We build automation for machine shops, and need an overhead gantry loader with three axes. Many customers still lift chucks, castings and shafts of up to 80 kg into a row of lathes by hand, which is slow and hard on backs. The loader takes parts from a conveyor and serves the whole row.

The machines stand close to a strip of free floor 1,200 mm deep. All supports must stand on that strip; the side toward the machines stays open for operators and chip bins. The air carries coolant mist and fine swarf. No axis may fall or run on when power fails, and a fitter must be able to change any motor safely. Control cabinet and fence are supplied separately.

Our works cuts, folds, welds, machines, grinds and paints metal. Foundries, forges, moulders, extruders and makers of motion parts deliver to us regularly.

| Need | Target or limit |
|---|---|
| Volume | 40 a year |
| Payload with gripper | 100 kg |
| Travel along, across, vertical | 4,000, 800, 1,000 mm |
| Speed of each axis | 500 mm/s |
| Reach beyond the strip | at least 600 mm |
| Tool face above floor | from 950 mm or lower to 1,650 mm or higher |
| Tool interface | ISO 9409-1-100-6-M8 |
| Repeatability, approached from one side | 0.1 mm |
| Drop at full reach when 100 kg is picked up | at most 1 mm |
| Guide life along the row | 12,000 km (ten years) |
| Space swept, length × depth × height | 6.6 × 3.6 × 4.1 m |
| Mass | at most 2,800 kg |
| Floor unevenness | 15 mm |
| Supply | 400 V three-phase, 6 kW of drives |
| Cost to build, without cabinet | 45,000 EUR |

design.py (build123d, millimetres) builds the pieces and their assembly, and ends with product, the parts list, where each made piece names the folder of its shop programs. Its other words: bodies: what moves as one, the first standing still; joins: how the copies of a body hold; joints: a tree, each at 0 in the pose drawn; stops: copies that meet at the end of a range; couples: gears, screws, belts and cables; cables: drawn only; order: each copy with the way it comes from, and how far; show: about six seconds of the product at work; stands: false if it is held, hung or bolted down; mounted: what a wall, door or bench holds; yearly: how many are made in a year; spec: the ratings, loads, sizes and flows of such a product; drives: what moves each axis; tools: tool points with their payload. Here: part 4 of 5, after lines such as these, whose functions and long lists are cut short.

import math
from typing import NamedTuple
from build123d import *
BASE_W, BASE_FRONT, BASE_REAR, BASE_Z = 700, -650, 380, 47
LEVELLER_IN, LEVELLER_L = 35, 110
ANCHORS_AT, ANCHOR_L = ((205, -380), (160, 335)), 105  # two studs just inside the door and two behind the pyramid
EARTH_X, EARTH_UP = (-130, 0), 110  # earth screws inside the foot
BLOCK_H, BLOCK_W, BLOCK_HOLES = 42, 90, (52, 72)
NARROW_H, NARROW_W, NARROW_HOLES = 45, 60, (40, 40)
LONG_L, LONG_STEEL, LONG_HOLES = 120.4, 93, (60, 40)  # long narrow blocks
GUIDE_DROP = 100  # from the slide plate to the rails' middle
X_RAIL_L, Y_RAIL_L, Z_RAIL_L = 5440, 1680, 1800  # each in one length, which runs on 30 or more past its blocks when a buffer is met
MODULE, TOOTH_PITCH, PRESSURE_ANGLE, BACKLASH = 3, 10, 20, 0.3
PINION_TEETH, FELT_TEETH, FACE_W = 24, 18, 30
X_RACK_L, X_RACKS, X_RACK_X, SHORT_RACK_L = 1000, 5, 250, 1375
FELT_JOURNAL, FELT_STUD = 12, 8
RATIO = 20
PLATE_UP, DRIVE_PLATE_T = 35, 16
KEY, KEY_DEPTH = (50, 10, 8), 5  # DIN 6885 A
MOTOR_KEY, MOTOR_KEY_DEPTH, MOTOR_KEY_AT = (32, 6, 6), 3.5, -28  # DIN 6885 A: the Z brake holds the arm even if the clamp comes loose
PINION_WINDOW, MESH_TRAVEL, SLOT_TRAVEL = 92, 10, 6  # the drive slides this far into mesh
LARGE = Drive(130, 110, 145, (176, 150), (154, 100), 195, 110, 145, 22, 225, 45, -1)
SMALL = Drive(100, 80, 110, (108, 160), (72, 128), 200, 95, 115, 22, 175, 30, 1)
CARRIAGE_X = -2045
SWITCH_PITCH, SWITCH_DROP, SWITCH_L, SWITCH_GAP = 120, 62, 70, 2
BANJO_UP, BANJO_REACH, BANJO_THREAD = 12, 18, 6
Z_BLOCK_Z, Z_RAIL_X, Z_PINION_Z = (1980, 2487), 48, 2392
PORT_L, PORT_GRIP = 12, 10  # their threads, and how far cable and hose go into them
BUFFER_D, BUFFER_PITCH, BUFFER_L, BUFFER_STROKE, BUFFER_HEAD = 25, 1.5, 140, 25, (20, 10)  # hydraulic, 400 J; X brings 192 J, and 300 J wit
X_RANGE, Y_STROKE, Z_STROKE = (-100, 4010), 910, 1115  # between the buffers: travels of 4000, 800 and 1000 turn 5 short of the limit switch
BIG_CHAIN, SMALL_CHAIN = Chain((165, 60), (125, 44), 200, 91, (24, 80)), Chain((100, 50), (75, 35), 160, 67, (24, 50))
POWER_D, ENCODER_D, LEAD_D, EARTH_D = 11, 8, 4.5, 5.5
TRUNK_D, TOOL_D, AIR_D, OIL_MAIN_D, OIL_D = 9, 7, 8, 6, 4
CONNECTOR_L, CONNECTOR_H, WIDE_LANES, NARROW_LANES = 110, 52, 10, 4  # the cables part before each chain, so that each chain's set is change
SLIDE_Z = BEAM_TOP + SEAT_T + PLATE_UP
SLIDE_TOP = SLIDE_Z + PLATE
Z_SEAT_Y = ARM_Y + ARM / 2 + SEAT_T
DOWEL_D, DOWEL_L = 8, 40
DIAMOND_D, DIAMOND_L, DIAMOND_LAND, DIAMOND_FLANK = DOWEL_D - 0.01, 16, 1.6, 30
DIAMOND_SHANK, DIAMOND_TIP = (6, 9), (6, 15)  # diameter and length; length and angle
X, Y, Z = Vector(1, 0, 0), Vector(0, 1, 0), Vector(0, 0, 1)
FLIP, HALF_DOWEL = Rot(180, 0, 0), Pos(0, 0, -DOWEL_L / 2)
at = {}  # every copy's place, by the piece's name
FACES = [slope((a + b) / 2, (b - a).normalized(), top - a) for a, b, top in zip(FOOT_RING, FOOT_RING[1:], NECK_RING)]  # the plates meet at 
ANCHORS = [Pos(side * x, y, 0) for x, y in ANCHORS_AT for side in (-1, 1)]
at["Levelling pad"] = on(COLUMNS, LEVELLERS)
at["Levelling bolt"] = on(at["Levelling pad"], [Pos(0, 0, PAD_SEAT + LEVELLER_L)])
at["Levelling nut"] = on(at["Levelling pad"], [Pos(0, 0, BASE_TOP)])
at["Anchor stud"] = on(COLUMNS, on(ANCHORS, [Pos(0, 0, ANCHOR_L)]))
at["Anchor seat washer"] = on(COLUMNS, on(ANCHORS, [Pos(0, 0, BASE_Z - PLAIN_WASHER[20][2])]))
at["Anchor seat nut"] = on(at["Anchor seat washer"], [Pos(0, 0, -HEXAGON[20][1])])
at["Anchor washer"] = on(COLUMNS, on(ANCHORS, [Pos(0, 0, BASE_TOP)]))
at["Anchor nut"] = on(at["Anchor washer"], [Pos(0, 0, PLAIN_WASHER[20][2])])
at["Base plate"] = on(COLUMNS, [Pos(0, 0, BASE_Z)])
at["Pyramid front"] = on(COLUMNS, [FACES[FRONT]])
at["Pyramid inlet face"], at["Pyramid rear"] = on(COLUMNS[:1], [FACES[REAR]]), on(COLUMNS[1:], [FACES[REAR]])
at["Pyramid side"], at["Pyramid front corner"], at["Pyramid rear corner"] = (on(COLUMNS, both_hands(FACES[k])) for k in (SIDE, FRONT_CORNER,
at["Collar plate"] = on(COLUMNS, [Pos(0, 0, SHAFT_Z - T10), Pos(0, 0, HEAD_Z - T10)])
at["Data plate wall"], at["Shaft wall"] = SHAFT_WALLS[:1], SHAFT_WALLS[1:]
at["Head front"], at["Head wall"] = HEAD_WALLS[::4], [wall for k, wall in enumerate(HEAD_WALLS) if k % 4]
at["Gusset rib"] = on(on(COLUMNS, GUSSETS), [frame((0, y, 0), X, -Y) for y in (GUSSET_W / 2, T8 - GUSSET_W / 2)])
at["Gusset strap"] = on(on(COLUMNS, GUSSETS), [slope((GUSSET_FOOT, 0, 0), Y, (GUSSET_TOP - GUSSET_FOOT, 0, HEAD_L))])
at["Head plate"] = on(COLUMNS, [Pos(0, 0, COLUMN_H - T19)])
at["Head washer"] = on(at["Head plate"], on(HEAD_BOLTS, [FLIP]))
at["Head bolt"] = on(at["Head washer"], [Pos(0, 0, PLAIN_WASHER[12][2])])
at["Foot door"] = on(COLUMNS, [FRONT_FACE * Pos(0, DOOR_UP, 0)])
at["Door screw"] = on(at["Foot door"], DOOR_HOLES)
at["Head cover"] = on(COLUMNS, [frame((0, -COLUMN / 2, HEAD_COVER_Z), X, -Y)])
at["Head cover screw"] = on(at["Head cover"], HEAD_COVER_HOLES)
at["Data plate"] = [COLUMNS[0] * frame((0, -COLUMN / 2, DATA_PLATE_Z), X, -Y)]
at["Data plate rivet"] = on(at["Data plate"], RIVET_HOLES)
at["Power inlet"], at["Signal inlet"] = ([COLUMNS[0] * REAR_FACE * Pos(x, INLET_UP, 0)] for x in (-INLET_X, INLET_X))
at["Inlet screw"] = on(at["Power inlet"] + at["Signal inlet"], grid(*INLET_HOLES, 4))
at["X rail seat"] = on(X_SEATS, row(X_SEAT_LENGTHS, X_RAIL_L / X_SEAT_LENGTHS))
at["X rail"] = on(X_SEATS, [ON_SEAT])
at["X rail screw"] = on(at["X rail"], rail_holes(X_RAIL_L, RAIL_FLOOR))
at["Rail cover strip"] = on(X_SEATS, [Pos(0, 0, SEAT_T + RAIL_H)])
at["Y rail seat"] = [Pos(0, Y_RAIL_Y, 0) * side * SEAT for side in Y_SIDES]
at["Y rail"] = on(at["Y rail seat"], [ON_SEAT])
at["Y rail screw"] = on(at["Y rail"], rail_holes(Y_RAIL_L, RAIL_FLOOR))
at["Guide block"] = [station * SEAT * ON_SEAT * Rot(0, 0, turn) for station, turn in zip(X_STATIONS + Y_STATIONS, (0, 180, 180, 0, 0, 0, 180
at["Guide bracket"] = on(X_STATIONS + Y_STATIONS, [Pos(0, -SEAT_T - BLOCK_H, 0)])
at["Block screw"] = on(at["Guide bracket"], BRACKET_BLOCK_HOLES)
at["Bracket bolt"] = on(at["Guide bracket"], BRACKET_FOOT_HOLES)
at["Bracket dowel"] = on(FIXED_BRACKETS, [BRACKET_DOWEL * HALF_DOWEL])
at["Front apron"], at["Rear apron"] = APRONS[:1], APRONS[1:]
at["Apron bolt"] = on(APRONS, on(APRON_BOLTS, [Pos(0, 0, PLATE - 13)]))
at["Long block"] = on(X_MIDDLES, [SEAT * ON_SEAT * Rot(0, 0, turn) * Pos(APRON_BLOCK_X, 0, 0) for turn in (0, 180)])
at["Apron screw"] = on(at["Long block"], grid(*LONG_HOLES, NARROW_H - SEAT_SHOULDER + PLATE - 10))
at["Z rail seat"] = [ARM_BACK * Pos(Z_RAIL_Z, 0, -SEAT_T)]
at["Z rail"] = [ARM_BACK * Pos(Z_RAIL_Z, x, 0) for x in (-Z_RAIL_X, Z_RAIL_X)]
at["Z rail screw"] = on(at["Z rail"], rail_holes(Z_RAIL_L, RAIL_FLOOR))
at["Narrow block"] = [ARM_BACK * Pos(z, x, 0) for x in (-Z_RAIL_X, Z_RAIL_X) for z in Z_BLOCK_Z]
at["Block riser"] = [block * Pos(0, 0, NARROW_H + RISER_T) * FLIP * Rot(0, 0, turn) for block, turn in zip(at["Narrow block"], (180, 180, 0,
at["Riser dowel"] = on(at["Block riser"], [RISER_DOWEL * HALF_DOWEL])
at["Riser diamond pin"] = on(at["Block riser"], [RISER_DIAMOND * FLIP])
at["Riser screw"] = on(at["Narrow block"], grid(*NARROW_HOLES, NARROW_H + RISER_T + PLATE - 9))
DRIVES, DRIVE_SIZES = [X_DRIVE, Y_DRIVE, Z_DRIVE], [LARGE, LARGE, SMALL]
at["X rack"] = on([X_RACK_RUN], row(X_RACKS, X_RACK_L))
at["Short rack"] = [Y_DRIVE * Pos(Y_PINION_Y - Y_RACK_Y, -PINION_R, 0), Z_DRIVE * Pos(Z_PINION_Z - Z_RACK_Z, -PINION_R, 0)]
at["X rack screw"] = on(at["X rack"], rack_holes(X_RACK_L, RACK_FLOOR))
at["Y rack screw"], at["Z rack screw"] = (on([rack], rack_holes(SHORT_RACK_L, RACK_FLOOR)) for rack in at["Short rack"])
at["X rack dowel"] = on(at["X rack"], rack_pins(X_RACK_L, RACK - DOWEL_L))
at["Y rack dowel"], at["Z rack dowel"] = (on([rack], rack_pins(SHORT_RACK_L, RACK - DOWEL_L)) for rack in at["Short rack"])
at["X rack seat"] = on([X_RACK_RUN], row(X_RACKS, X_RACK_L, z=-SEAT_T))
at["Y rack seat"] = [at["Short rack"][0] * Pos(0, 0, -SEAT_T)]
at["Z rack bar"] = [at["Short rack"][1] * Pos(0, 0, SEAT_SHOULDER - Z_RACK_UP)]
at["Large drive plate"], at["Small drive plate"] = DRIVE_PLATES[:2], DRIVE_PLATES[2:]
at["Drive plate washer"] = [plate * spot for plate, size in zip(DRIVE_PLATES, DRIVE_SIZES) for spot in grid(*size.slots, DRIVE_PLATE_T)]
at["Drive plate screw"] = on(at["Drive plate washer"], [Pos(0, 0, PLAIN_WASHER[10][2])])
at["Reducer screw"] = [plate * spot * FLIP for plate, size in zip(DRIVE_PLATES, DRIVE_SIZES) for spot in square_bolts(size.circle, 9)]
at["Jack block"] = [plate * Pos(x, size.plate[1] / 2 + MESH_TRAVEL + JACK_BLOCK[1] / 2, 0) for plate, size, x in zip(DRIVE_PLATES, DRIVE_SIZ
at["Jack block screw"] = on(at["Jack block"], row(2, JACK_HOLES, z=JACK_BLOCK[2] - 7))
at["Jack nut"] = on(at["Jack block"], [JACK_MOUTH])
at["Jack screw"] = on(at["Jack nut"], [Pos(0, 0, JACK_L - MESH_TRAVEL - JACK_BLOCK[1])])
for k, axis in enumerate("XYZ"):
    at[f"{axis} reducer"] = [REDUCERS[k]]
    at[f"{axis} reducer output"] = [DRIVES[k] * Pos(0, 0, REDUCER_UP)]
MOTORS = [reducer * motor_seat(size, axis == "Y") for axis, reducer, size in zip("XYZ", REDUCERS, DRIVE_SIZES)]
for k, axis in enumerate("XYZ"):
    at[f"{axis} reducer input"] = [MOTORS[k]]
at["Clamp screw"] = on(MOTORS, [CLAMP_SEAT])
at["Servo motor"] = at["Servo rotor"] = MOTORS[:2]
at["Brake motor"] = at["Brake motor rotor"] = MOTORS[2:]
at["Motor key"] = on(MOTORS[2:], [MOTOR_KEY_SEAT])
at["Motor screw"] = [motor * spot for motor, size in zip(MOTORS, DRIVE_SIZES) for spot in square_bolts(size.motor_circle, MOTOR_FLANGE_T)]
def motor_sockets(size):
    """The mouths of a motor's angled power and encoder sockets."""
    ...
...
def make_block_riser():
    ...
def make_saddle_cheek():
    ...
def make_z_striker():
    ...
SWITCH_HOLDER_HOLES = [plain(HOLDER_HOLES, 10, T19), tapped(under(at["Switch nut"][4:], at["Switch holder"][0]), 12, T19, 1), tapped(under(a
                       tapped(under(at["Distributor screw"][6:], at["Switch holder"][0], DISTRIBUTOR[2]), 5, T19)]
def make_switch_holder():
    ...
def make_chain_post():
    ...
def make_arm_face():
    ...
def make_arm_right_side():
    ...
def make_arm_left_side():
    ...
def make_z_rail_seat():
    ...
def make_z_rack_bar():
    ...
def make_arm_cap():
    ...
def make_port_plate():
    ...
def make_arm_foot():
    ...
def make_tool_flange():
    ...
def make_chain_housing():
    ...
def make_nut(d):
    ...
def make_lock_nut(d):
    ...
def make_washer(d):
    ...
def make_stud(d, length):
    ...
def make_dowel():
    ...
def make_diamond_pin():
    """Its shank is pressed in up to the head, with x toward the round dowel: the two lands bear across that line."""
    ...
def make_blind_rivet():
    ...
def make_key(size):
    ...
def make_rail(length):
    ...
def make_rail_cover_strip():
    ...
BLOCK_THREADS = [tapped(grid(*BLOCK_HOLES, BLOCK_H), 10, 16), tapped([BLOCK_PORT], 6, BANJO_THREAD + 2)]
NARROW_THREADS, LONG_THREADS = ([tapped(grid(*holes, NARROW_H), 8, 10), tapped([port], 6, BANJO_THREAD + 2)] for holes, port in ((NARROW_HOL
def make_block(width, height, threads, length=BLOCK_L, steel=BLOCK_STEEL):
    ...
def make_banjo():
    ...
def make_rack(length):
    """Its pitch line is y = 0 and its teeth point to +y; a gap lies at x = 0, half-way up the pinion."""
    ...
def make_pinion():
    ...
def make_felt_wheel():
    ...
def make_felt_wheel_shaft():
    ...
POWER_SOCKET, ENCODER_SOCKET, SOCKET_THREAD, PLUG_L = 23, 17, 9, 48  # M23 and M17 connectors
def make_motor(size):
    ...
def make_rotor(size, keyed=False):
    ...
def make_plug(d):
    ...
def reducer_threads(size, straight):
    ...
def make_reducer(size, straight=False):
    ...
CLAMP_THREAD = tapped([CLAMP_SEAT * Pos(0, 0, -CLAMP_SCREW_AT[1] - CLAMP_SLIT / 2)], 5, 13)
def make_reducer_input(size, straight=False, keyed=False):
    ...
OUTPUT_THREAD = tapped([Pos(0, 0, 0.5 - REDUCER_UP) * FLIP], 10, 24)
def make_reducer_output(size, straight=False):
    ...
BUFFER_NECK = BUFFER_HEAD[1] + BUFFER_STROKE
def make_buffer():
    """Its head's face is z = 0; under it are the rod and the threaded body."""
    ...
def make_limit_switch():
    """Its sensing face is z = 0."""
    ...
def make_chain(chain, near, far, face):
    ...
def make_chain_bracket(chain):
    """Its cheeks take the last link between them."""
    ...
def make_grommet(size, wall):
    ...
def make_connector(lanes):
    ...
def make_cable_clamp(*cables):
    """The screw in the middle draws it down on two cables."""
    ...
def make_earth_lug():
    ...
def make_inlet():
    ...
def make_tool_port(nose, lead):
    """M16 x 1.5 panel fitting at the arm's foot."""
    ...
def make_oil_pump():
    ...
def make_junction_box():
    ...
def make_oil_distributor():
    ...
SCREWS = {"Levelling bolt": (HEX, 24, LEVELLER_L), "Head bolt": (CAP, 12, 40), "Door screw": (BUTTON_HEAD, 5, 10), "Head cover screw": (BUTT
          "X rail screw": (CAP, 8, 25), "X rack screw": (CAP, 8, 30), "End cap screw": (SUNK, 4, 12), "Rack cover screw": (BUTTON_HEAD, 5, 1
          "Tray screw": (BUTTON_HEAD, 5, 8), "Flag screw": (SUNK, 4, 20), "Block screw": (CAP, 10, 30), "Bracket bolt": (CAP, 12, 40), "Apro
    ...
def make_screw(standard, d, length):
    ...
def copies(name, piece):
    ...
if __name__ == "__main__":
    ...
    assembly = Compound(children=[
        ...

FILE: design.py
        *copies("Gusset rib", make_gusset_rib()),  # Gusset rib
        *copies("Gusset strap", make_gusset_strap()),  # Gusset strap
        *copies("Head plate", make_head_plate()),  # Head plate
        *copies("Foot door", make_foot_door()),  # Foot door
        *copies("Head cover", make_head_cover()),  # Head cover
        *copies("Data plate", make_data_plate()),  # Data plate
        *copies("Levelling pad", make_levelling_pad()),  # Levelling pad
        *copies("Beam floor", make_beam_floor()),  # Beam floor
        *copies("Lower front web", make_lower_front_web()),  # Lower front web
        *copies("Lower rear web", make_lower_rear_web()),  # Lower rear web
        *copies("Beam partition", make_beam_partition()),  # Beam partition

        *copies("Upper front web", make_upper_front_web()),  # Upper front web
        *copies("Upper rear web", make_upper_rear_web()),  # Upper rear web
        *copies("Beam top", make_beam_top()),  # Beam top
        *copies("Bulkhead", make_bulkhead()),  # Bulkhead
        *copies("X rail seat", make_x_rail_seat()),  # X rail seat
        *copies("X rack seat", make_x_rack_seat()),  # X rack seat
        *copies("End cap", make_end_cap()),  # End cap
        *copies("Rack cover", make_rack_cover()),  # Rack cover
        *copies("Pinion guard", make_pinion_guard()),  # Pinion guard
        *copies("Tray arm", make_tray_arm()),  # Tray arm
        *copies("Left tray", make_left_tray()),  # Left tray
        *copies("Middle tray", make_middle_tray()),  # Middle tray
        *copies("Right tray", make_right_tray()),  # Right tray
        *copies("Long stop block", make_long_stop_block()),  # Long stop block
        *copies("Short stop block", make_short_stop_block()),  # Short stop block
        *copies("Ram stop block", make_short_stop_block()),  # Ram stop block
        *copies("Buffer post", make_buffer_post()),  # Buffer post
        *copies("Buffer collar", make_buffer_collar()),  # Buffer collar
        *copies("Switch flag", make_switch_flag()),  # Switch flag
        *copies("Slide plate", make_slide_plate()),  # Slide plate
        *copies("Front apron", make_front_apron()),  # Front apron
        *copies("Rear apron", make_rear_apron()),  # Rear apron
        *copies("Guide bracket", make_guide_bracket()),  # Guide bracket
        *copies("Drive stand", make_drive_stand()),  # Drive stand
        *copies("Large drive plate", make_large_drive_plate()),  # Large drive plate
        *copies("Small drive plate", make_small_drive_plate()),  # Small drive plate
        *copies("Jack block", make_jack_block()),  # Jack block
        *copies("Felt wheel hanger", make_felt_wheel_hanger()),  # Felt wheel hanger
        *copies("Felt wheel holder", make_felt_wheel_holder()),  # Felt wheel holder
        *copies("Pinion spacer", make_pinion_spacer()),  # Pinion spacer
        *copies("Pinion washer", make_pinion_washer()),  # Pinion washer
        *copies("Striker tab", make_striker_tab()),  # Striker tab
        *copies("Striker block", make_striker_block()),  # Striker block
        *copies("Switch box", make_switch_box()),  # Switch box
        *copies("Right arch half", make_right_arch_half()),  # Right arch half
        *copies("Left arch half", make_left_arch_half()),  # Left arch half
        *copies("Right arch rib", make_right_arch_rib()),  # Right arch rib
        *copies("Left arch rib", make_left_arch_rib()),  # Left arch rib
        *copies("Driver foot", make_driver_foot()),  # Driver foot
        *copies("Driver post", make_driver_post()),  # Driver post
        *copies("Driver plate", make_driver_plate()),  # Driver plate
        *copies("Driver guard", make_driver_guard()),  # Driver guard
        *copies("Cable shelf", make_cable_shelf()),  # Cable shelf
        *copies("Ram floor", make_ram_floor()),  # Ram floor
        *copies("Ram right side", make_ram_right_side()),  # Ram right side
        *copies("Ram left side", make_ram_left_side()),  # Ram left side
        *copies("Ram top", make_ram_top()),  # Ram top
        *copies("Y rail seat", make_y_rail_seat()),  # Y rail seat
        *copies("Y rack seat", make_y_rack_seat()),  # Y rack seat
        *copies("Ram window cover", make_ram_window_cover()),  # Ram window cover
        *copies("Ram end cover", make_ram_end_cover()),  # Ram end cover
        *copies("Nose plate", make_nose_plate()),  # Nose plate
        *copies("Saddle", make_saddle()),  # Saddle
        *copies("Block riser", make_block_riser()),  # Block riser
        *copies("Saddle cheek", make_saddle_cheek()),  # Saddle cheek
        *copies("Z striker", make_z_striker()),  # Z striker
        *copies("Switch holder", make_switch_holder()),  # Switch holder
        *copies("Chain post", make_chain_post()),  # Chain post
        *copies("Arm face", make_arm_face()),  # Arm face
        *copies("Arm right side", make_arm_right_side()),  # Arm right side
        *copies("Arm left side", make_arm_left_side()),  # Arm left side
        *copies("Z rail seat", make_z_rail_seat()),  # Z rail seat
        *copies("Z rack bar", make_z_rack_bar()),  # Z rack bar
        *copies("Arm cap", make_arm_cap()),  # Arm cap
        *copies("Arm foot", make_arm_foot()),  # Arm foot
        *copies("Port plate", make_port_plate()),  # Port plate
        *copies("Tool flange", make_tool_flange()),  # Tool flange
        *copies("Chain housing", make_chain_housing()),  # Chain housing
        *copies("X rail", make_rail(X_RAIL_L)),  # X rail
        *copies("Y rail", make_rail(Y_RAIL_L)),  # Y rail
        *copies("Z rail", make_rail(Z_RAIL_L)),  # Z rail
        *copies("Rail cover strip", make_rail_cover_strip()),  # Rail cover strip
        *copies("Guide block", make_block(BLOCK_W, BLOCK_H, BLOCK_THREADS)),  # Guide block
        *copies("Narrow block", make_block(NARROW_W, NARROW_H, NARROW_THREADS)),  # Narrow block
        *copies("Long block", make_block(NARROW_W, NARROW_H, LONG_THREADS, LONG_L, LONG_STEEL)),  # Long block
        *copies("Block banjo", make_banjo()),  # Block banjo
        *copies("Felt wheel banjo", make_banjo()),  # Felt wheel banjo
        *copies("X rack", make_rack(X_RACK_L)),  # X rack
        *copies("Short rack", make_rack(SHORT_RACK_L)),  # Short rack
        *copies("Pinion", make_pinion()),  # Pinion
        *copies("Pinion key", make_key(KEY)),  # Pinion key
        *copies("Motor key", make_key(MOTOR_KEY)),  # Motor key
        *copies("Felt wheel", make_felt_wheel()),  # Felt wheel
        *copies("Felt wheel shaft", make_felt_wheel_shaft()),  # Felt wheel shaft
        *copies("X reducer", make_reducer(LARGE)),  # X reducer
        *copies("X reducer input", make_reducer_input(LARGE)),  # X reducer input
        *copies("X reducer output", make_reducer_output(LARGE)),  # X reducer output
        *copies("Y reducer", make_reducer(LARGE, True)),  # Y reducer
        *copies("Y reducer input", make_reducer_input(LARGE, True)),  # Y reducer input
        *copies("Y reducer output", make_reducer_output(LARGE, True)),  # Y reducer output
        *copies("Z reducer", make_reducer(SMALL)),  # Z reducer
        *copies("Z reducer input", make_reducer_input(SMALL, keyed=True)),  # Z reducer input
        *copies("Z reducer output", make_reducer_output(SMALL)),  # Z reducer output
        *copies("Servo motor", make_motor(LARGE)),  # Servo motor
        *copies("Servo rotor", make_rotor(LARGE)),  # Servo rotor
        *copies("Brake motor", make_motor(SMALL)),  # Brake motor
        *copies("Brake motor rotor", make_rotor(SMALL, keyed=True)),  # Brake motor rotor
        *copies("Power plug", make_plug(POWER_SOCKET)),  # Power plug
        *copies("Encoder plug", make_plug(ENCODER_SOCKET)),  # Encoder plug
        *copies("Buffer", make_buffer()),  # Buffer
        *copies("Limit switch", make_limit_switch()),  # Limit switch
        *copies("X chain", make_chain(*CHAIN_RUNS["X"])),  # X chain
        *copies("X chain bracket", make_chain_bracket(BIG_CHAIN)),  # X chain bracket
        *copies("Y chain", make_chain(*CHAIN_RUNS["Y"])),  # Y chain
        *copies("Y chain bracket", make_chain_bracket(BIG_CHAIN)),  # Y chain bracket
        *copies("Z chain", make_chain(*CHAIN_RUNS["Z"])),  # Z chain
        *copies("Z chain bracket", make_chain_bracket(SMALL_CHAIN)),  # Z chain bracket
        *copies("Power inlet", make_inlet()),  # Power inlet
        *copies("Signal inlet", make_inlet()),  # Signal inlet
        *copies("Wide connector", make_connector(WIDE_LANES)),  # Wide connector
        *copies("Narrow connector", make_connector(NARROW_LANES)),  # Narrow connector
        *copies("Tool socket", make_tool_port(14, TOOL_D)),  # Tool socket
        *copies("Air coupling", make_tool_port(16, AIR_D)),  # Air coupling
        *copies("Oil pump", make_oil_pump()),  # Oil pump
        *copies("Junction box", make_junction_box()),  # Junction box
        *copies("Oil distributor", make_oil_distributor()),  # Oil distributor
        *copies("Data plate rivet", make_blind_rivet()),  # Data plate rivet
        *copies("Duct grommet", make_grommet(*GROMMETS["Duct grommet"])),  # Duct grommet
        *copies("Web grommet", make_grommet(*GROMMETS["Web grommet"])),  # Web grommet
        *copies("Apron grommet", make_grommet(*GROMMETS["Apron grommet"])),  # Apron grommet
        *copies("Tray grommet", make_grommet(*GROMMETS["Tray grommet"])),  # Tray grommet
        *copies("Arch grommet", make_grommet(*GROMMETS["Arch grommet"])),  # Arch grommet
        *copies("Ram grommet", make_grommet(*GROMMETS["Ram grommet"])),  # Ram grommet
        *copies("Post grommet", make_grommet(*GROMMETS["Post grommet"])),  # Post grommet
        *copies("Arm grommet", make_grommet(*GROMMETS["Arm grommet"])),  # Arm grommet
        *copies("Motor cable clamp", make_cable_clamp(POWER_D, ENCODER_D)),  # Motor cable clamp
        *copies("Lead clamp", make_cable_clamp(LEAD_D, LEAD_D)),  # Lead clamp
        *copies("Earth lug", make_earth_lug()),  # Earth lug
        *copies("Earth washer", make_washer(6)),  # Earth washer
        *copies("Chain washer", make_washer(6)),  # Chain washer
        *copies("Head washer", make_washer(12)),  # Head washer
        *copies("Anchor seat washer", make_washer(20)),  # Anchor seat washer
        *copies("Anchor washer", make_washer(20)),  # Anchor washer
        *copies("Anchor stud", make_stud(20, ANCHOR_L)),  # Anchor stud
        *copies("Levelling nut", make_nut(24)),  # Levelling nut
        *copies("Anchor seat nut", make_nut(20)),  # Anchor seat nut
        *copies("Anchor nut", make_nut(20)),  # Anchor nut
        *copies("Switch nut", make_nut(12)),  # Switch nut
        *copies("Chain nut", make_lock_nut(6)),  # Chain nut
        *copies("Jack nut", make_nut(8)),  # Jack nut
        *copies("Lock nut", make_nut(16)),  # Lock nut
        *copies("Bracket dowel", make_dowel()),  # Bracket dowel
        *copies("Nose dowel", make_dowel()),  # Nose dowel
        *copies("X rack dowel", make_dowel()),  # X rack dowel
        *copies("Y rack dowel", make_dowel()),  # Y rack dowel
        *copies("Z rack dowel", make_dowel()),  # Z rack dowel
        *copies("Stand dowel", make_dowel()),  # Stand dowel
        *copies("Riser dowel", make_dowel()),  # Riser dowel
        *copies("Flange dowel", make_dowel()),  # Flange dowel
        *copies("Stand diamond pin", make_diamond_pin()),  # Stand diamond pin
        *copies("Riser diamond pin", make_diamond_pin()),  # Riser diamond pin
        *copies("Drive plate washer", make_washer(10)),  # Drive plate washer
        *copies("Levelling bolt", make_screw(*SCREWS["Levelling bolt"])),  # Levelling bolt
        *copies("Head bolt", make_screw(*SCREWS["Head bolt"])),  # Head bolt
        *copies("Door screw", make_screw(*SCREWS["Door screw"])),  # Door screw
        *copies("Head cover screw", make_screw(*SCREWS["Head cover screw"])),  # Head cover screw
        *copies("Inlet screw", make_screw(*SCREWS["Inlet screw"])),  # Inlet screw
        *copies("X rail screw", make_screw(*SCREWS["X rail screw"])),  # X rail screw
        *copies("X rack screw", make_screw(*SCREWS["X rack screw"])),  # X rack screw
        *copies("End cap screw", make_screw(*SCREWS["End cap screw"])),  # End cap screw
        *copies("Rack cover screw", make_screw(*SCREWS["Rack cover screw"])),  # Rack cover screw
        *copies("Tray arm bolt", make_screw(*SCREWS["Tray arm bolt"])),  # Tray arm bolt
        *copies("Tray screw", make_screw(*SCREWS["Tray screw"])),  # Tray screw
        *copies("Flag screw", make_screw(*SCREWS["Flag screw"])),  # Flag screw
        *copies("Block screw", make_screw(*SCREWS["Block screw"])),  # Block screw
        *copies("Bracket bolt", make_screw(*SCREWS["Bracket bolt"])),  # Bracket bolt
        *copies("Apron screw", make_screw(*SCREWS["Apron screw"])),  # Apron screw
        *copies("Apron bolt", make_screw(*SCREWS["Apron bolt"])),  # Apron bolt
        *copies("Stand bolt", make_screw(*SCREWS["Stand bolt"])),  # Stand bolt
        *copies("Tab screw", make_screw(*SCREWS["Tab screw"])),  # Tab screw
        *copies("Striker screw", make_screw(*SCREWS["Striker screw"])),  # Striker screw
        *copies("Switch box screw", make_screw(*SCREWS["Switch box screw"])),  # Switch box screw
        *copies("Arch screw", make_screw(*SCREWS["Arch screw"])),  # Arch screw
        *copies("Driver screw", make_screw(*SCREWS["Driver screw"])),  # Driver screw
        *copies("Pump screw", make_screw(*SCREWS["Pump screw"])),  # Pump screw
        *copies("Junction box screw", make_screw(*SCREWS["Junction box screw"])),  # Junction box screw
        *copies("Distributor screw", make_screw(*SCREWS["Distributor screw"])),  # Distributor screw
        *copies("Drive plate screw", make_screw(*SCREWS["Drive plate screw"])),  # Drive plate screw
        *copies("Reducer screw", make_screw(*SCREWS["Reducer screw"])),  # Reducer screw
        *copies("Jack block screw", make_screw(*SCREWS["Jack block screw"])),  # Jack block screw
        *copies("Jack screw", make_screw(*SCREWS["Jack screw"])),  # Jack screw
        *copies("Motor screw", make_screw(*SCREWS["Motor screw"])),  # Motor screw
        *copies("Clamp screw", make_screw(*SCREWS["Clamp screw"])),  # Clamp screw
        *copies("Pinion screw", make_screw(*SCREWS["Pinion screw"])),  # Pinion screw
        *copies("Y rail screw", make_screw(*SCREWS["Y rail screw"])),  # Y rail screw
        *copies("Y rack screw", make_screw(*SCREWS["Y rack screw"])),  # Y rack screw
        *copies("Felt holder screw", make_screw(*SCREWS["Felt holder screw"])),  # Felt holder screw
        *copies("Window screw", make_screw(*SCREWS["Window screw"])),  # Window screw
        *copies("Nose bolt", make_screw(*SCREWS["Nose bolt"])),  # Nose bolt
        *copies("Riser screw", make_screw(*SCREWS["Riser screw"])),  # Riser screw
        *copies("Cheek screw", make_screw(*SCREWS["Cheek screw"])),  # Cheek screw
        *copies("Holder screw", make_screw(*SCREWS["Holder screw"])),  # Holder screw
        *copies("Post screw", make_screw(*SCREWS["Post screw"])),  # Post screw
        *copies("Z rail screw", make_screw(*SCREWS["Z rail screw"])),  # Z rail screw
        *copies("Z rack screw", make_screw(*SCREWS["Z rack screw"])),  # Z rack screw
        *copies("Lock bolt", make_screw(*SCREWS["Lock bolt"])),  # Lock bolt
        *copies("Flange screw", make_screw(*SCREWS["Flange screw"])),  # Flange screw
        *copies("Port plate screw", make_screw(*SCREWS["Port plate screw"])),  # Port plate screw
        *copies("Housing screw", make_screw(*SCREWS["Housing screw"])),  # Housing screw
        *copies("Chain screw", make_screw(*SCREWS["Chain screw"])),  # Chain screw
        *copies("Chain bracket screw", make_screw(*SCREWS["Chain bracket screw"])),  # Chain bracket screw
        *copies("Wide connector screw", make_screw(*SCREWS["Wide connector screw"])),  # Wide connector screw
        *copies("Narrow connector screw", make_screw(*SCREWS["Narrow connector screw"])),  # Narrow connector screw
        *copies("Ram cover screw", make_screw(*SCREWS["Ram cover screw"])),  # Ram cover screw
        *copies("Shelf screw", make_screw(*SCREWS["Shelf screw"])),  # Shelf screw
        *copies("Cable clamp screw", make_screw(*SCREWS["Cable clamp screw"])),  # Cable clamp screw
        *copies("Earth screw", make_screw(*SCREWS["Earth screw"])),  # Earth screw
    ])


# ---------------------------------------------------------------- Pieces

STEEL, CAST_STEEL, BRIGHT = "mild steel S235", "cast steel", "steel C45"
WHITE, YELLOW, GREY, DARK, BLACKENED = "#e4e4e6 paint", "#e6d828 paint", "#a9a9ab paint", "#2a2a2c paint", "blackened steel"
BEAM_FLATS = ("Beam floor", "Beam partition", "Beam top", *WEBS)
RAM_PLATES, ARM_PLATES = ("Ram floor", "Ram right side", "Ram left side", "Ram top"), ("Arm face", "Arm right side", "Arm left side")
MADE = {WHITE: ("Base plate", "Pyramid front", "Pyramid inlet face", "Pyramid rear", "Pyramid side", "Pyramid front corner", "Pyramid rear corner", "Collar plate", "Data plate wall",
                "Shaft wall", "Head front", "Head wall", "Gusset rib", "Gusset strap", "Head plate", "Foot door", "Head cover", "Levelling pad"),
        YELLOW: (*BEAM_FLATS, "Bulkhead", "X rail seat", "X rack seat", "End cap", "Rack cover", "Pinion guard", *TRAYS, "Long stop block", "Short stop block", "Buffer post", "Buffer collar",
                 "Switch flag", "Slide plate", "Front apron", "Rear apron", "Switch box", "Right arch half", "Left arch half", "Right arch rib", "Left arch rib", "Saddle", "Block riser",
                 "Saddle cheek", "Z striker", "Switch holder", *ARM_PLATES, "Z rail seat", "Z rack bar", "Arm cap", "Arm foot", "Port plate", "Tool flange", "Chain housing"),
        GREY: ("Drive stand", *RAM_PLATES, "Y rail seat", "Y rack seat", "Ram stop block", "Nose plate", "Ram end cover"),
        DARK: ("Data plate", "Tray arm", "Guide bracket", "Driver foot", "Driver post", "Driver plate", "Driver guard", "Cable shelf", "Ram window cover", "Chain post"),
        BLACKENED: ("Large drive plate", "Small drive plate", "Jack block", "Felt wheel hanger", "Felt wheel holder", "Pinion spacer", "Pinion washer", "Striker tab", "Striker block")}
MATERIALS = {"Data plate": "aluminium 5052-H32", "Guide bracket": CAST_STEEL, "Pinion spacer": BRIGHT, "Pinion washer": BRIGHT}


def threads(*patterns, male=False):
    return [{"male": male, "d": holes.d, "pitch": holes.pitch, "from": list(mouth.position), "to": list((mouth * Pos(0, 0, -holes.depth)).position)}
            for holes in patterns for mouth in holes.mouths]


def stud(mouth, d, length, pitch=0):
    return threads(tapped([mouth], d, length, pitch), male=True)


def bought(name, finish, material="steel", **more):
    return {"bought": name, "finish": finish, "material": material, **more}


def reducer_entries(axis, name, size, straight, grams, finish="#5c5d60 paint"):
    return {f"{axis} reducer": bought(name, finish, "aluminium", grams=grams, threads=threads(*reducer_threads(size, straight))),
            f"{axis} reducer input": bought(name, "steel", threads=threads(CLAMP_THREAD)), f"{axis} reducer output": bought(name, "steel", threads=threads(OUTPUT_THREAD))}


def motor_entries(stator, rotor, name, size, grams):
    power, encoder = (mouth * Pos(0, 0, SOCKET_THREAD) for mouth in motor_sockets(size))
    return {stator: bought(name, "#1c1c1e paint", "aluminium", grams=grams[0], threads=stud(power, POWER_SOCKET, SOCKET_THREAD, 1) + stud(encoder, ENCODER_SOCKET, SOCKET_THREAD, 1)),
            rotor: bought(name, "steel", grams=grams[1])}


def chain_entries(axis, grams_a_metre):
    chain, near, far, _ = CHAIN_RUNS[axis]
    length = near + far + math.pi * chain.middle
    name = f"cable chain {chain.inside[1]} x {chain.inside[0]}, with snap-open lids, R{chain.radius}, {math.ceil(length / chain.pitch)} links, end brackets with strain-relief combs"
    return {f"{axis} chain": bought(name, "#151515 plastic", "PA6-GF30", grams=round(grams_a_metre * length / 1000, -1)), f"{axis} chain bracket": bought(name, "#151515 plastic", "PA6-GF30")}


RACK_SET = f"helical rack set module {MODULE}: hardened and ground racks, {PINION_TEETH}-tooth pinion, and felt lubricating pinion on its oil-fed shaft"
PORT_THREAD = stud(Pos(), 16, PORT_L, 1.5)
PIECES = {
    **{name: {"folder": name.lower().replace(" ", "_"), "material": MATERIALS.get(name, STEEL), "finish": finish} for finish, names in MADE.items() for name in names},
    **{name: {"bought": f"{standard} M{d}x{length}"} for name, (standard, d, length) in SCREWS.items()},
    "Anchor stud": {"bought": f"ROD M20x{ANCHOR_L}"},  # it runs on 170 deep into the concrete, where it is bonded; that length is left off
    "Anchor seat nut": {"bought": "ISO4032 M20"}, "Anchor nut": {"bought": "ISO4032 M20"}, "Levelling nut": {"bought": "ISO4032 M24"}, "Lock nut": {"bought": "ISO4032 M16"},
    "Switch nut": {"bought": "ISO4035 M12x1"}, "Chain nut": {"bought": "ISO7040 M6"}, "Jack nut": {"bought": "ISO4032 M8"}, "Drive plate washer": {"bought": "ISO7089 M10"},
    "Chain washer": {"bought": "ISO7089 M6"}, "Earth washer": {"bought": "ISO7089 M6"},
    **{f"{name} dowel": {"bought": f"ISO2338 {DOWEL_D}x{DOWEL_L}"} for name in ("Bracket", "Nose", "X rack", "Y rack", "Z rack", "Stand", "Riser", "Flange")},
    **{f"{name} diamond pin": bought(f"diamond locating pin DIN 6321 C, {DOWEL_D} g6 x {DIAMOND_L}, shank {DIAMOND_SHANK[0]} n6, hardened and ground", "steel") for name in ("Stand", "Riser")},
    "Head washer": bought("hardened thick washer DIN 6340 for M12, 35 x 5", BLACKENED),
    **{name: bought("extra large washer ISO 7094 for M20, 72 x 6", "zinc steel") for name in ("Anchor seat washer", "Anchor washer")},
    "Data plate rivet": bought("blind rivet 4 x 12, dome, aluminium, grip 6.5 to 8.5", "aluminium", "aluminium", set=True),
    **{f"{axis} rail": bought(f"profile rail size 30, hardened and ground, {length} long", "steel") for axis, length in zip("XYZ", (X_RAIL_L, Y_RAIL_L, Z_RAIL_L))},
    "Rail cover strip": bought("self-adhesive plastic cover strip for profile rail size 30", "#e6d828 plastic", "PET"),
    "Guide block": bought("ball guide block size 30, flanged, with wipers, 38.7 kN", BLACKENED, grams=1090, threads=threads(*BLOCK_THREADS)),
    "Narrow block": bought("ball guide block size 30, narrow, with wipers, 38.7 kN", "steel", grams=880, threads=threads(*NARROW_THREADS)),
    "Long block": bought("ball guide block size 30, narrow and long, with wipers, 47.3 kN", "steel", grams=1160, threads=threads(*LONG_THREADS)),
    **{name: bought(f"banjo fitting M6 for {OIL_D} mm oil tube, 40 bar", "nickel", "brass", threads=stud(Pos(), 6, BANJO_THREAD)) for name in ("Block banjo", "Felt wheel banjo")},
    "X rack": bought(RACK_SET, "steel"),
    "Short rack": bought(RACK_SET, "steel"),
    "Pinion": bought(RACK_SET, "steel"),
    "Pinion key": bought("parallel key DIN6885 A 10 x 8 x 50, steel C45", "steel"),
    "Motor key": bought("parallel key DIN6885 A 6 x 6 x 32, steel C45", "steel"),
    "Felt wheel": bought(RACK_SET, "#cfc6ae plastic", "felt", grams=30),
    "Felt wheel shaft": bought(RACK_SET, "steel", threads=stud(Pos(0, 0, PLATE_UP + FELT_STUD), 8, FELT_STUD)),
    **reducer_entries("X", f"right-angle planetary reducer size 130, {RATIO}:1, 260 Nm, 420 Nm peak, 5 arcmin", LARGE, False, 9500),
    **reducer_entries("Y", f"two-stage planetary reducer size 130, {RATIO}:1, 260 Nm, 420 Nm peak, 5 arcmin", LARGE, True, 5500),
    **reducer_entries("Z", f"right-angle planetary reducer size 100, {RATIO}:1, 150 Nm, 240 Nm peak, 5 arcmin", SMALL, False, 4800, "aluminium"),
    **motor_entries("Servo motor", "Servo rotor", "AC servo motor 400 V 2 kW 9.5 Nm, to 3000 rpm, flange 130, with thermal protector, absolute encoder and 24 V 16 Nm spring brake", LARGE, (9500, 3900)),
    **motor_entries("Brake motor", "Brake motor rotor", "AC servo motor 400 V 2 kW 6.4 Nm, 3000 rpm, flange 100, with thermal protector, absolute encoder and 24 V 13 Nm spring brake", SMALL, (5200, 1800)),
    **{name: bought(kind, "nickel", "zinc", grams=grams, threads=threads(tapped([FLIP], d, SOCKET_THREAD + 1, 1)))
       for name, kind, d, grams in (("Power plug", "keyed power plug M23, 6 poles, 630 V 28 A", POWER_SOCKET, 110), ("Encoder plug", "keyed signal plug M17, 12 poles, 60 V 3 A", ENCODER_SOCKET, 55))},
    "Buffer": bought(f"hydraulic shock absorber M{BUFFER_D} x {BUFFER_PITCH}, stroke {BUFFER_STROKE}, 400 J in an emergency, 0.1 to 1.2 m/s", "#b8ae20 paint", grams=330,
                     threads=stud(Pos(0, 0, -BUFFER_NECK), BUFFER_D, BUFFER_L - BUFFER_NECK, BUFFER_PITCH)),
    **{name: bought(f"rubber grommet strip for a {wall:g} mm wall, cut to length", "black rubber", "rubber NBR") for name, (_, wall) in GROMMETS.items()},
    **{name: bought(f"twin cable clamp DIN 3015-3 size 1, inserts for {cables} mm", "#202020 plastic", "PA6")
       for name, cables in (("Motor cable clamp", f"{POWER_D} and {ENCODER_D}"), ("Lead clamp", f"2 x {LEAD_D}"))},
    "Earth lug": bought("bare ring terminal 6 mm2, M6", "tin", "copper, tinned", grams=2.1),
    "Limit switch": bought("inductive proximity switch M12 x 1, 24 V, PNP break contact, 4 mm", "nickel", "brass", grams=30, threads=stud(Pos(), 12, SWITCH_L - 8, 1)),
    **chain_entries("X", 3100), **chain_entries("Y", 3100), **chain_entries("Z", 1700),
    "Power inlet": bought("heavy-duty connector size 24 B, bulkhead housing with three power modules 500 V 40 A, an earth contact and an air module", "#8d9094 paint", "aluminium", grams=420),
    "Signal inlet": bought("heavy-duty connector size 24 B, bulkhead housing with five shielded signal modules 50 V 5 A", "#8d9094 paint", "aluminium", grams=420),
    "Wide connector": bought("keyed modular connector for cable chains, plug and socket, ten modules: power 500 V 40 A, shielded signal, earth and air", "#202020 plastic", "PA6", grams=650),
    "Narrow connector": bought("keyed modular connector for cable chains, plug and socket, up to four modules: power 500 V 40 A, shielded signal and air", "#202020 plastic", "PA6", grams=300),
    "Tool socket": bought("panel socket M12, 8 poles, 30 V 2 A, thread M16 x 1.5", "nickel", "brass", threads=PORT_THREAD),
    "Air coupling": bought("self-closing bulkhead air coupling, 8 mm tube, 10 bar, thread M16 x 1.5", "nickel", "brass", threads=PORT_THREAD),
    "Oil pump": bought("automatic oil pump 24 V 20 W, 0.7 l, 20 bar, two outlets, with timer and level switch", "#c9ccd0 plastic", "PA6", grams=1900),
    "Junction box": bought("sensor distribution box 24 V, eight M12 ports", "#202020 plastic", "PA6", grams=260),
    "Oil distributor": bought("volumetric oil distributor, five outlets of 0.1 ml, with tube nuts; spare ports blanked", "aluminium", "aluminium", grams=220),
}
PIECES["Ram stop block"]["folder"] = PIECES["Short stop block"]["folder"]
for name, holes in (("Base plate", BASE_HOLES[0]), ("Switch box", SWITCH_BOX_HOLES[0]), ("Switch holder", SWITCH_HOLDER_HOLES[1]), ("Rear apron", APRON_SWITCH_HOLES)):
    PIECES[name]["threads"] = threads(holes)

# ---------------------------------------------------------------- Bodies and joins

def every(*names):
    return [f"{name}-{k + 1}" for name in names for k in range(len(at[name]))]


def share(k, parts, *names):
    """The k-th of so many equal shares of each piece's copies."""
    return [copy for name in names for copy in every(name)[k * len(at[name]) // parts:(k + 1) * len(at[name]) // parts]]


STATORS, ROTORS, DRIVE_PLATE_COPIES = every("Servo motor", "Brake motor"), every("Servo rotor", "Brake motor rotor"), every("Large drive plate", "Small drive plate")
FELT_HOLDERS, BANJOS = every("Felt wheel hanger", "Felt wheel holder"), every("Block banjo")


def earth_points(*ks):
    return [f"Earth {part}-{k + 1}" for part in ("lug", "washer", "screw") for k in ks]


def drive_mount(k):
    return [STATORS[k], DRIVE_PLATE_COPIES[k], f"{'XYZ'[k]} reducer-1",
            *share(k, 3, "Drive plate washer", "Drive plate screw", "Reducer screw", "Jack block", "Jack block screw", "Jack screw", "Jack nut", "Motor screw", "Power plug", "Encoder plug"),
            FELT_HOLDERS[k], *share(k, 3, "Felt wheel shaft", "Felt holder screw", "Felt wheel banjo")]


BODIES = {
    "frame": every("Beam floor"),
    "carriage": [*every("Slide plate", "Guide block", "Guide bracket", "Block screw", "Bracket bolt", "Bracket dowel", "Front apron", "Rear apron", "Long block", "Apron screw", "Apron bolt",
                        "Drive stand", "Stand bolt", "Stand dowel", "Stand diamond pin", "Striker tab", "Tab screw", "Striker block", "Striker screw", "Switch box", "Switch box screw",
                        "Right arch half", "Left arch half", "Right arch rib", "Left arch rib", "Arch screw", "Driver foot", "Driver post", "Driver plate", "Driver guard", "Driver screw",
                        "Oil pump", "Pump screw", "Junction box", "Junction box screw", "X chain", "Y chain",
                        "Cable shelf", "Shelf screw", "Motor cable clamp", "Lead clamp", "Cable clamp screw", "Arch grommet", "Apron grommet"),
                 *every("Limit switch")[:4], *every("Switch nut")[:4], *drive_mount(0), *drive_mount(1), *every("Chain screw")[:8], *every("Chain washer")[:8], *earth_points(2, 3),
                 *every("Oil distributor")[:3], *every("Distributor screw")[:6], *BANJOS[:12], *share(0, 2, "Narrow connector", "Narrow connector screw")],
    "ram": [*every(*RAM_PLATES, "Y rail seat", "Y rack seat", "Y rail", "Y rail screw", "Y rack screw", "Y rack dowel", "Ram stop block", "Ram window cover", "Window screw",
                   "Nose plate", "Nose bolt", "Nose dowel", "Saddle", "Block riser", "Riser screw", "Riser dowel", "Riser diamond pin", "Narrow block", "Saddle cheek", "Z striker", "Cheek screw",
                   "Switch holder", "Holder screw", "Lock bolt", "Lock nut", "Chain post", "Post screw", "Y chain bracket", "Z chain bracket",
                   "Ram end cover", "Ram cover screw", "Ram grommet", "Post grommet"),
            "Short rack-1", "Buffer collar-1", "Buffer post-3", *share(1, 3, "Buffer", "Switch flag", "Flag screw"), *earth_points(4),
            *share(2, 3, "Limit switch", "Switch nut"), *drive_mount(2), *every("Chain bracket screw")[4:],
            *share(3, 4, "Oil distributor", "Distributor screw"), *BANJOS[12:], *share(1, 2, "Narrow connector", "Narrow connector screw")],
    "arm": [*every(*ARM_PLATES, "Z rail seat", "Z rack bar", "Z rail", "Z rail screw", "Z rack screw", "Z rack dowel", "Short stop block", "Arm cap", "Arm foot",
                   "Tool flange", "Flange screw", "Flange dowel", "Chain housing", "Housing screw", "Port plate", "Port plate screw", "Tool socket", "Air coupling", "Z chain", "Arm grommet"),
            "Short rack-2", "Buffer collar-2", "Buffer post-4", *share(2, 3, "Buffer", "Switch flag", "Flag screw", "Chain screw", "Chain washer")],
}
JOINTS = [{"name": "X", "type": "slide", "on": "frame", "moves": "carriage", "at": [CARRIAGE_X, 0, SLIDE_Z - GUIDE_DROP], "axis": [1, 0, 0], "range": list(X_RANGE)},
          {"name": "Y", "type": "slide", "on": "carriage", "moves": "ram", "at": [CARRIAGE_X, 0, SLIDE_TOP + GUIDE_DROP], "axis": [0, -1, 0], "range": [0, Y_STROKE]},
          {"name": "Z", "type": "slide", "on": "ram", "moves": "arm", "at": [CARRIAGE_X, Z_SEAT_Y, sum(Z_BLOCK_Z) / 2], "axis": [0, 0, -1], "range": [0, Z_STROKE]}]
COUPLES, TURN = [], 360 / (PINION_TEETH * TOOTH_PITCH)  # degrees of a pinion for each mm
for k, (axis, carrier, rack) in enumerate(zip("XYZ", ("carriage", "carriage", "ram"), ("X rack-5", "Short rack-1", "Short rack-2"))):
    BODIES[f"{axis} pinion"] = [f"{axis} reducer output-1", *share(k, 3, "Pinion", "Pinion spacer", "Pinion key", "Pinion washer", "Pinion screw")]
    BODIES[f"{axis} rotor"] = [ROTORS[k], f"{axis} reducer input-1", f"Clamp screw-{k + 1}", *(every("Motor key") if axis == "Z" else [])]
    BODIES[f"{axis} felt wheel"] = share(k, 3, "Felt wheel")
    JOINTS += [{"name": f"{axis} {wheel}", "type": "hinge", "on": carrier, "moves": f"{axis} {wheel}", "at": list(place.position), "axis": list(place.z_axis.direction)}
               for wheel, place in (("pinion", DRIVES[k]), ("rotor", MOTORS[k]), ("felt wheel", at["Felt wheel"][k]))]
    COUPLES += [{"follows": f"{axis} pinion", "drive": axis, "ratio": TURN, "between": [f"Pinion-{k + 1}", rack], "unit": axis == "X"},
                {"follows": f"{axis} rotor", "drive": f"{axis} pinion", "ratio": RATIO, "between": [f"{axis} reducer input-1", f"{axis} reducer output-1"], "unit": True},
                {"follows": f"{axis} felt wheel", "drive": axis, "ratio": TURN * PINION_TEETH / FELT_TEETH, "between": [f"Felt wheel-{k + 1}", rack], "unit": axis == "X"}]


def column_rings(k):
    """The plates of the k-th column's pyramid, shaft and head, each in their order round it."""
    hands = [share(k, 3, name) for name in ("Pyramid front corner", "Pyramid side", "Pyramid rear corner")]
    pyramid = [f"Pyramid front-{k + 1}", *[right for right, _ in hands], every("Pyramid inlet face", "Pyramid rear")[k], *[left for _, left in hands[::-1]]]
    return pyramid, every("Data plate wall", "Shaft wall")[4 * k:4 * k + 4], share(k, 3, "Head front", "Head wall")


def ring_welds(ring, *ends):
    """Each plate of a ring is welded to the one before, and to the plates that close its ends."""
    return [(plate, other) for k, plate in enumerate(ring) for other in (ring[k - 1], *ends)]


def column_welds(k):
    (pyramid, shaft, head), (base, neck, collar, top) = column_rings(k), share(k, 3, "Base plate", "Collar plate", "Head plate")
    ribs, straps = share(k, 3, "Gusset rib"), share(k, 3, "Gusset strap")
    return [*ring_welds(pyramid, base, neck), *ring_welds(shaft, neck, collar), *ring_welds(head, collar, top),
            *[(rib, other) for j, rib in enumerate(ribs) for other in (head[1 + j // 2 * 2], top, straps[j // 2])]]


RAM_RING, ARM_RING = every("Ram floor", "Ram right side", "Ram top", "Ram left side"), ["Arm face-1", "Arm left side-1", "Arm face-2", "Arm right side-1"]
LOWER_WEBS, UPPER_WEBS = every(*WEBS[:2]), every(*WEBS[2:])
# MAG fillets, but flush bevel welds under the Z rail seat and the Z rack bar.
WELDS = [*[pair for k in range(3) for pair in column_welds(k)], *[(flat, other) for flat in LOWER_WEBS for other in every("Beam floor", "Beam partition")], *zip(UPPER_WEBS, LOWER_WEBS),
         *[(bulkhead, other) for bulkhead in every("Bulkhead") for other in ("Beam partition-1", *UPPER_WEBS)],
         *[(copy, "Beam top-1") for copy in UPPER_WEBS + every("X rack seat", "Long stop block")], *[(copy, flat) for k, flat in enumerate(UPPER_WEBS) for copy in share(k, 2, "X rail seat")],
         *[(copy, "Right arch half-1") for copy in every("Left arch half", "Right arch rib", "Left arch rib")], ("Left arch rib-1", "Left arch half-1"),
         ("Driver post-1", "Driver foot-1"), ("Driver post-1", "Driver plate-1"), ("Driver guard-1", "Driver plate-1"),
         *ring_welds(RAM_RING, "Nose plate-1"), *zip(every("Y rail seat", "Y rack seat"), every("Ram right side", "Ram left side", "Ram left side")),
         *[(copy, "Ram floor-1") for copy in every("Ram stop block")], ("Z striker-1", "Saddle cheek-1"),
         *ring_welds(ARM_RING, "Arm cap-1", "Arm foot-1"), ("Z rail seat-1", "Arm face-1"), ("Z rack bar-1", "Z rail seat-1"), *[(copy, "Arm right side-1") for copy in every("Short stop block")]]
PRESSED = [*[(dowel, "Slide plate-1") for dowel in every("Bracket dowel", "Stand dowel", "Stand diamond pin")], ("Nose dowel-1", "Nose plate-1"),
           *[(dowel, every("X rack seat", "Y rack seat", "Z rack bar", "Arm foot")[k // 2])
             for k, dowel in enumerate(every("X rack dowel", "Y rack dowel", "Z rack dowel", "Flange dowel"))],
           *[pair for name in ("Riser dowel", "Riser diamond pin") for pair in zip(every(name), every("Block riser"))],
           *[(pinion, f"{axis} reducer output-1") for axis, pinion in zip("XYZ", every("Pinion"))]]
JOINS = [*[[a, b, "weld"] for a, b in WELDS], *[[a, b, "press"] for a, b in PRESSED], *[[strip, rail, "glue"] for strip, rail in zip(every("Rail cover strip"), every("X rail"))],
         *[[rotor, f"{axis} reducer input-1", "clamp"] for axis, rotor in zip("XYZ", ROTORS)]]


# ---------------------------------------------------------------- Order of assembly

def place_of(copy):
    name, number = copy.rsplit("-", 1)
    return at[name][int(number) - 1]


def put(copies, way, travel):
    return {"put": copies, "from": list(way), "travel": travel}


def fit(copies, travel=70, way=Z):
    """One step for each direction in which these copies go in; way is in the copy's own coordinates."""
    ways = {}
    for copy in copies:
        place = place_of(copy)
        ways.setdefault(tuple(round(v, 4) + 0 for v in (place * Pos(way)).position - place.position), []).append(copy)
    return [put(alike, direction, travel) for direction, alike in ways.items()]


def one_by_one(copies, travel=70, way=Z):
    return [step for copy in copies for step in fit([copy], travel, way)]


def group(name, first, *steps):
    return {"group": name, "steps": [{"put": first}, *steps]}


def column_steps(k):
    (pyramid, shaft, head), (neck, collar) = column_rings(k), share(k, 3, "Collar plate")
    bolts, nuts = share(k, 3, "Levelling bolt"), share(k, 3, "Levelling nut")
    return [group(f"levelling bolt {k + 1}.{j + 1}", [bolt], put([nut], -Z, LEVELLER_L)) for j, (bolt, nut) in enumerate(zip(bolts, nuts))] + [
        group(f"column {k + 1}", share(k, 3, "Base plate"), *one_by_one(pyramid[:len(FACES)], 300), *one_by_one(pyramid[len(FACES):], 300, -Z), *one_by_one([neck, *shaft, collar, *head], 300),
              put(share(k, 3, "Gusset rib"), Z, 300), *fit(share(k, 3, "Gusset strap")), put(share(k, 3, "Head plate"), Z, 100), *[put([f"@levelling bolt {k + 1}.{j + 1}"], Z, LEVELLER_L) for j in range(4)]),
        put([f"@column {k + 1}"], Z, 150), *[put(share(k, 3, name)[2:], Z, 45) for name in ("Anchor washer", "Anchor nut")],
        *[{"put": [copy], "path": [[0, 0, 45], [-anchor.position.X, 0, 130], [0, BASE_FRONT - 100 - anchor.position.Y, 0]]}
          for name in ("Anchor washer", "Anchor nut") for copy, anchor in zip(share(k, 3, name), ANCHORS[:2])]]


def drive_steps(k):
    """The drive is built on its plate, goes in beside the rack, and is jacked into mesh."""
    axis, (away, out) = "XYZ"[k], (DRIVES[k].y_axis.direction, DRIVES[k].z_axis.direction)
    return [*fit(share(k, 3, "Jack block")), *fit(share(k, 3, "Jack block screw")),
            group(f"{axis} drive", [DRIVE_PLATE_COPIES[k]], put([f"{axis} reducer{part}-1" for part in ("", " input", " output")], out, 120), *fit(share(k, 3, "Reducer screw")),
                  put(share(k, 3, "Pinion spacer"), -out, 100), *fit(share(k, 3, "Pinion key")), put(share(k, 3, "Pinion"), -out, 60), *fit(share(k, 3, "Pinion washer")), *fit(share(k, 3, "Pinion screw"))),
            {"put": [f"@{axis} drive"], "path": [list(away * (MESH_TRAVEL - 1)), list(out * 150)]},
            *fit(share(k, 3, "Drive plate washer")), *fit(share(k, 3, "Drive plate screw")), *fit(share(k, 3, "Jack nut"), 40), *fit(share(k, 3, "Jack screw"), 45),
            put(["@Z motor"] if axis == "Z" else [STATORS[k], ROTORS[k]], MOTORS[k].z_axis.direction, 100), *fit(share(k, 3, "Motor screw"), 40), *fit(share(k, 3, "Clamp screw"), 90),
            *fit(share(k, 3, "Power plug", "Encoder plug"), 30)]


def felt_steps(k, *path):
    """A felt wheel goes on to the built machine with its holder, and comes off the same way."""
    name = f"{'XYZ'[k]} felt wheel"
    return [group(name, [FELT_HOLDERS[k]], put(share(k, 3, "Felt wheel", "Felt wheel shaft"), -DRIVES[k].z_axis.direction, 30), *fit(share(k, 3, "Felt wheel banjo"), 20)),
            {"put": [f"@{name}"], "path": [list(move) for move in path]}, *fit(share(k, 3, "Felt holder screw"), 30)]


def oiled_blocks(blocks, way, travel):
    """Each block gets its banjo, and is pushed on over the rail's end."""
    steps = []
    for block in blocks:
        banjo = min(BANJOS, key=lambda copy: (place_of(copy).position - place_of(block).position).length)
        steps += [group(f"{block} with banjo", [block], *fit([banjo], 20)), put([f"@{block} with banjo"], way, travel)]
    return steps


def rack_steps(axis, racks):
    return [*one_by_one(racks), *fit(every(f"{axis} rack screw")), *fit(every(f"{axis} rack dowel"))]


def stop_steps(k, *sleeves):
    return [*fit(share(k, 3, "Buffer"), 110), *fit(sleeves, 110)]


def earth_steps(*ks):
    copies = earth_points(*ks)
    return [step for k in range(0, len(copies), len(ks)) for step in fit(copies[k:k + len(ks)], 30)]


def flag_steps(k):
    return [*fit(share(k, 3, "Switch flag")), *fit(share(k, 3, "Flag screw"))]


def bracket_steps(k):
    return [*fit(share(k, 2, "Guide bracket"), 100, -Y), *fit(share(k, 2, "Block screw"), 100)]


def switch_steps(k, way):
    """Each switch is screwed in, set to its gap and locked."""
    return [*fit(share(k, 3, "Limit switch"), 90, way), *fit(share(k, 3, "Switch nut"), 30)]


def connector_steps(k):
    return [*fit(share(k, 2, "Narrow connector"), 30), *fit(share(k, 2, "Narrow connector screw"))]


ORDER = [
    {"put": every("Levelling pad", "Anchor stud")}, put(every("Anchor seat nut"), Z, 100), put(every("Anchor seat washer"), Z, 100), *[step for k in range(3) for step in column_steps(k)],
    group("beam", every("Beam floor"), *[put(copies, Z, 300) for copies in (LOWER_WEBS, every("Beam partition"), every("Bulkhead"), UPPER_WEBS, every("Beam top"))],
          *one_by_one(every("X rail seat", "X rack seat", "Long stop block"))),
    put(["@beam"], Z, 100), *fit(every("Head washer"), 260), *fit(every("Head bolt"), 260), *fit(every("Duct grommet", "Web grommet"), 20),
    *fit(every("X rail")), *fit(every("X rail screw")), *fit(every("Rail cover strip")), *rack_steps("X", every("X rack")),
    *fit(every("Rack cover", "Pinion guard")), *fit(every("Rack cover screw")), *flag_steps(0),
    put(every("Tray arm"), -Z, 70), *fit(every("Tray arm bolt"), 100), put(every(*TRAYS), Z, 300), *fit(every("Tray screw"), 200), *fit(every("Tray grommet"), 20),
    *oiled_blocks(["Guide block-2", "Long block-1", "Long block-2", "Guide block-1", "Guide block-4", "Long block-4", "Long block-3", "Guide block-3"], -X, 1300), *bracket_steps(0),
    *fit(every("Front apron", "Rear apron")), *fit(every("Apron screw")), *switch_steps(0, -Z), *fit(every("Apron grommet"), 40), *fit(every("End cap")), *fit(every("End cap screw")),
    *stop_steps(0, "Buffer post-1", "Buffer post-2"),
    group("switch box", every("Switch box"), *switch_steps(1, Z)),
    group("slide", every("Slide plate"), put(["@switch box"], Z, 100), *fit(every("Switch box screw"), 120), *fit(every("Stand dowel", "Stand diamond pin")), put(every("Drive stand"), Z, 70),
          *fit(every("Stand bolt")), *fit(every("Striker block", "Striker tab")), *fit(every("Striker screw", "Tab screw")),
          put(every("Cable shelf"), -Z, 30), *fit(every("Shelf screw"), 30), *earth_steps(2, 3)),
    put(["@slide"], Z, 200), *fit(share(0, 2, "Bracket bolt"), 200), put(share(0, 2, "Bracket dowel"), Z, 70), *fit(every("Apron bolt")),
    group("ram", every("Ram floor"), *fit(every("Ram right side", "Ram left side")), *fit(every("Ram top")), *fit(every("Y rail seat", "Y rack seat", "Nose plate", "Ram stop block")),
          *fit(every("Y rail")), *fit(every("Y rail screw")), *rack_steps("Y", ["Short rack-1"]), *fit(every("Ram window cover")), *fit(every("Window screw")),
          *oiled_blocks(share(1, 2, "Guide block")[::-1], -Y, 900), *bracket_steps(1), *flag_steps(1), *stop_steps(1, "Buffer collar-1", "Buffer post-3"),
          *fit(every("Ram grommet"), 20), *earth_steps(4)),
    {"put": ["@ram"], "path": [[40, 0, 0], [0, 0, 400]]}, *fit(share(1, 2, "Bracket bolt"), 200), put(share(1, 2, "Bracket dowel"), Z, 220),
    *fit(every("Saddle")), put(every("Nose dowel"), -Y, 70), *fit(every("Nose bolt")),
    *[step for k in range(4) for step in (group(f"riser {k + 1}", share(k, 4, "Block riser"), put(share(k, 4, "Riser dowel", "Riser diamond pin"), Y, 30)), put([f"@riser {k + 1}"], -Y, 70))],
    group("arm", ["Arm face-1"], put(every("Arm right side", "Arm left side"), -Y, 70), *fit(["Arm face-2"]), *fit(every("Z rail seat", "Arm foot", "Short stop block")),
          *fit(every("Arm cap", "Z rack bar")), *fit(every("Z rail")), *fit(every("Z rail screw")), *rack_steps("Z", ["Short rack-2"]),
          *oiled_blocks(every("Narrow block")[::-1], -Z, 800), *flag_steps(2), *stop_steps(2, "Buffer collar-2", "Buffer post-4"),
          *fit(every("Flange dowel")), *fit(every("Tool flange", "Port plate")), *fit(every("Flange screw", "Port plate screw", "Tool socket", "Air coupling")),
          put(every("Chain housing"), -X, 200), *fit(every("Housing screw"), 40), *fit(every("Arm grommet"), 20)),
    put(["@arm"], -Y, 200), *fit(every("Riser screw")), group("cheek", every("Saddle cheek"), put(every("Z striker"), -Y, 30)), put(["@cheek"], X, 70), *fit(every("Switch holder")),
    *fit(every("Cheek screw", "Holder screw")), *switch_steps(2, -Z), *fit(every("Lock nut")), *fit(every("Lock bolt")),
    group("Z motor", [STATORS[2], ROTORS[2]], *fit(every("Motor key"), 20)), *[step for k in range(3) for step in drive_steps(k)],
    put(every("Chain post"), -X, 250), *fit(every("Post screw")), *fit(every("Post grommet"), 20), *connector_steps(1),
    *fit(every("Oil pump", "Junction box", "Oil distributor"), 100), *fit(every("Pump screw", "Junction box screw", "Distributor screw"), 100),
    group("arch", every("Right arch half"), put(every("Left arch half", "Right arch rib"), -X, 100), put(every("Left arch rib"), -Z, 100), *connector_steps(0)),
    put(["@arch"], Z, 800), *fit(every("Arch screw")), *fit(every("Arch grommet"), 12),
    put(every("Wide connector"), Z, 200), *fit(every("Wide connector screw")), put(every("X chain", "X chain bracket"), Z, 600),
    group("chain driver", every("Driver plate"), put(every("Driver post", "Driver guard"), -Z, 50), put(every("Driver foot"), -Z, 50)), put(["@chain driver"], Z, 300), *fit(every("Driver screw")),
    put(every("Y chain", "Y chain bracket"), Y, 900), put(every("Z chain", "Z chain bracket"), Z, 800), *fit(every("Chain bracket screw")[4:]),
    {"put": share(0, 3, "Chain bracket screw"), "path": [[0, 0, 200], [0, 300, 0]]}, *fit(every("Chain nut"), 30),
    *[step for name in ("Chain washer", "Chain screw") for step in (*fit(every(name)[4:], 60), {"put": share(0, 3, name), "path": [[0, 0, -80], [120, 0, 0], [0, 300, 0]]})],
    *felt_steps(0, Z * 72, -Y * 120, Z * 40 + X * 20, Z * 400), *felt_steps(1, Z * 140, -Y * 150), *felt_steps(2, -X * 200),
    *[{"put": [copy], "path": [list(place_of(copy).z_axis.direction * 30), [EARTH_X[k], 0, 90], [0, BASE_FRONT - BASE_REAR, 0]]} for k in (0, 1) for copy in earth_points(k)],
    *fit(every("Lead clamp"), 400), *fit(every("Cable clamp screw")[3:], 400), *fit(every("Motor cable clamp"), 40), *fit(every("Cable clamp screw")[:3], 45),
    *fit(every("Ram end cover")), *fit(every("Ram cover screw")),
    *fit(every("Power inlet", "Signal inlet", "Foot door", "Head cover", "Data plate")), *fit(every("Inlet screw", "Door screw", "Head cover screw", "Data plate rivet")),
]
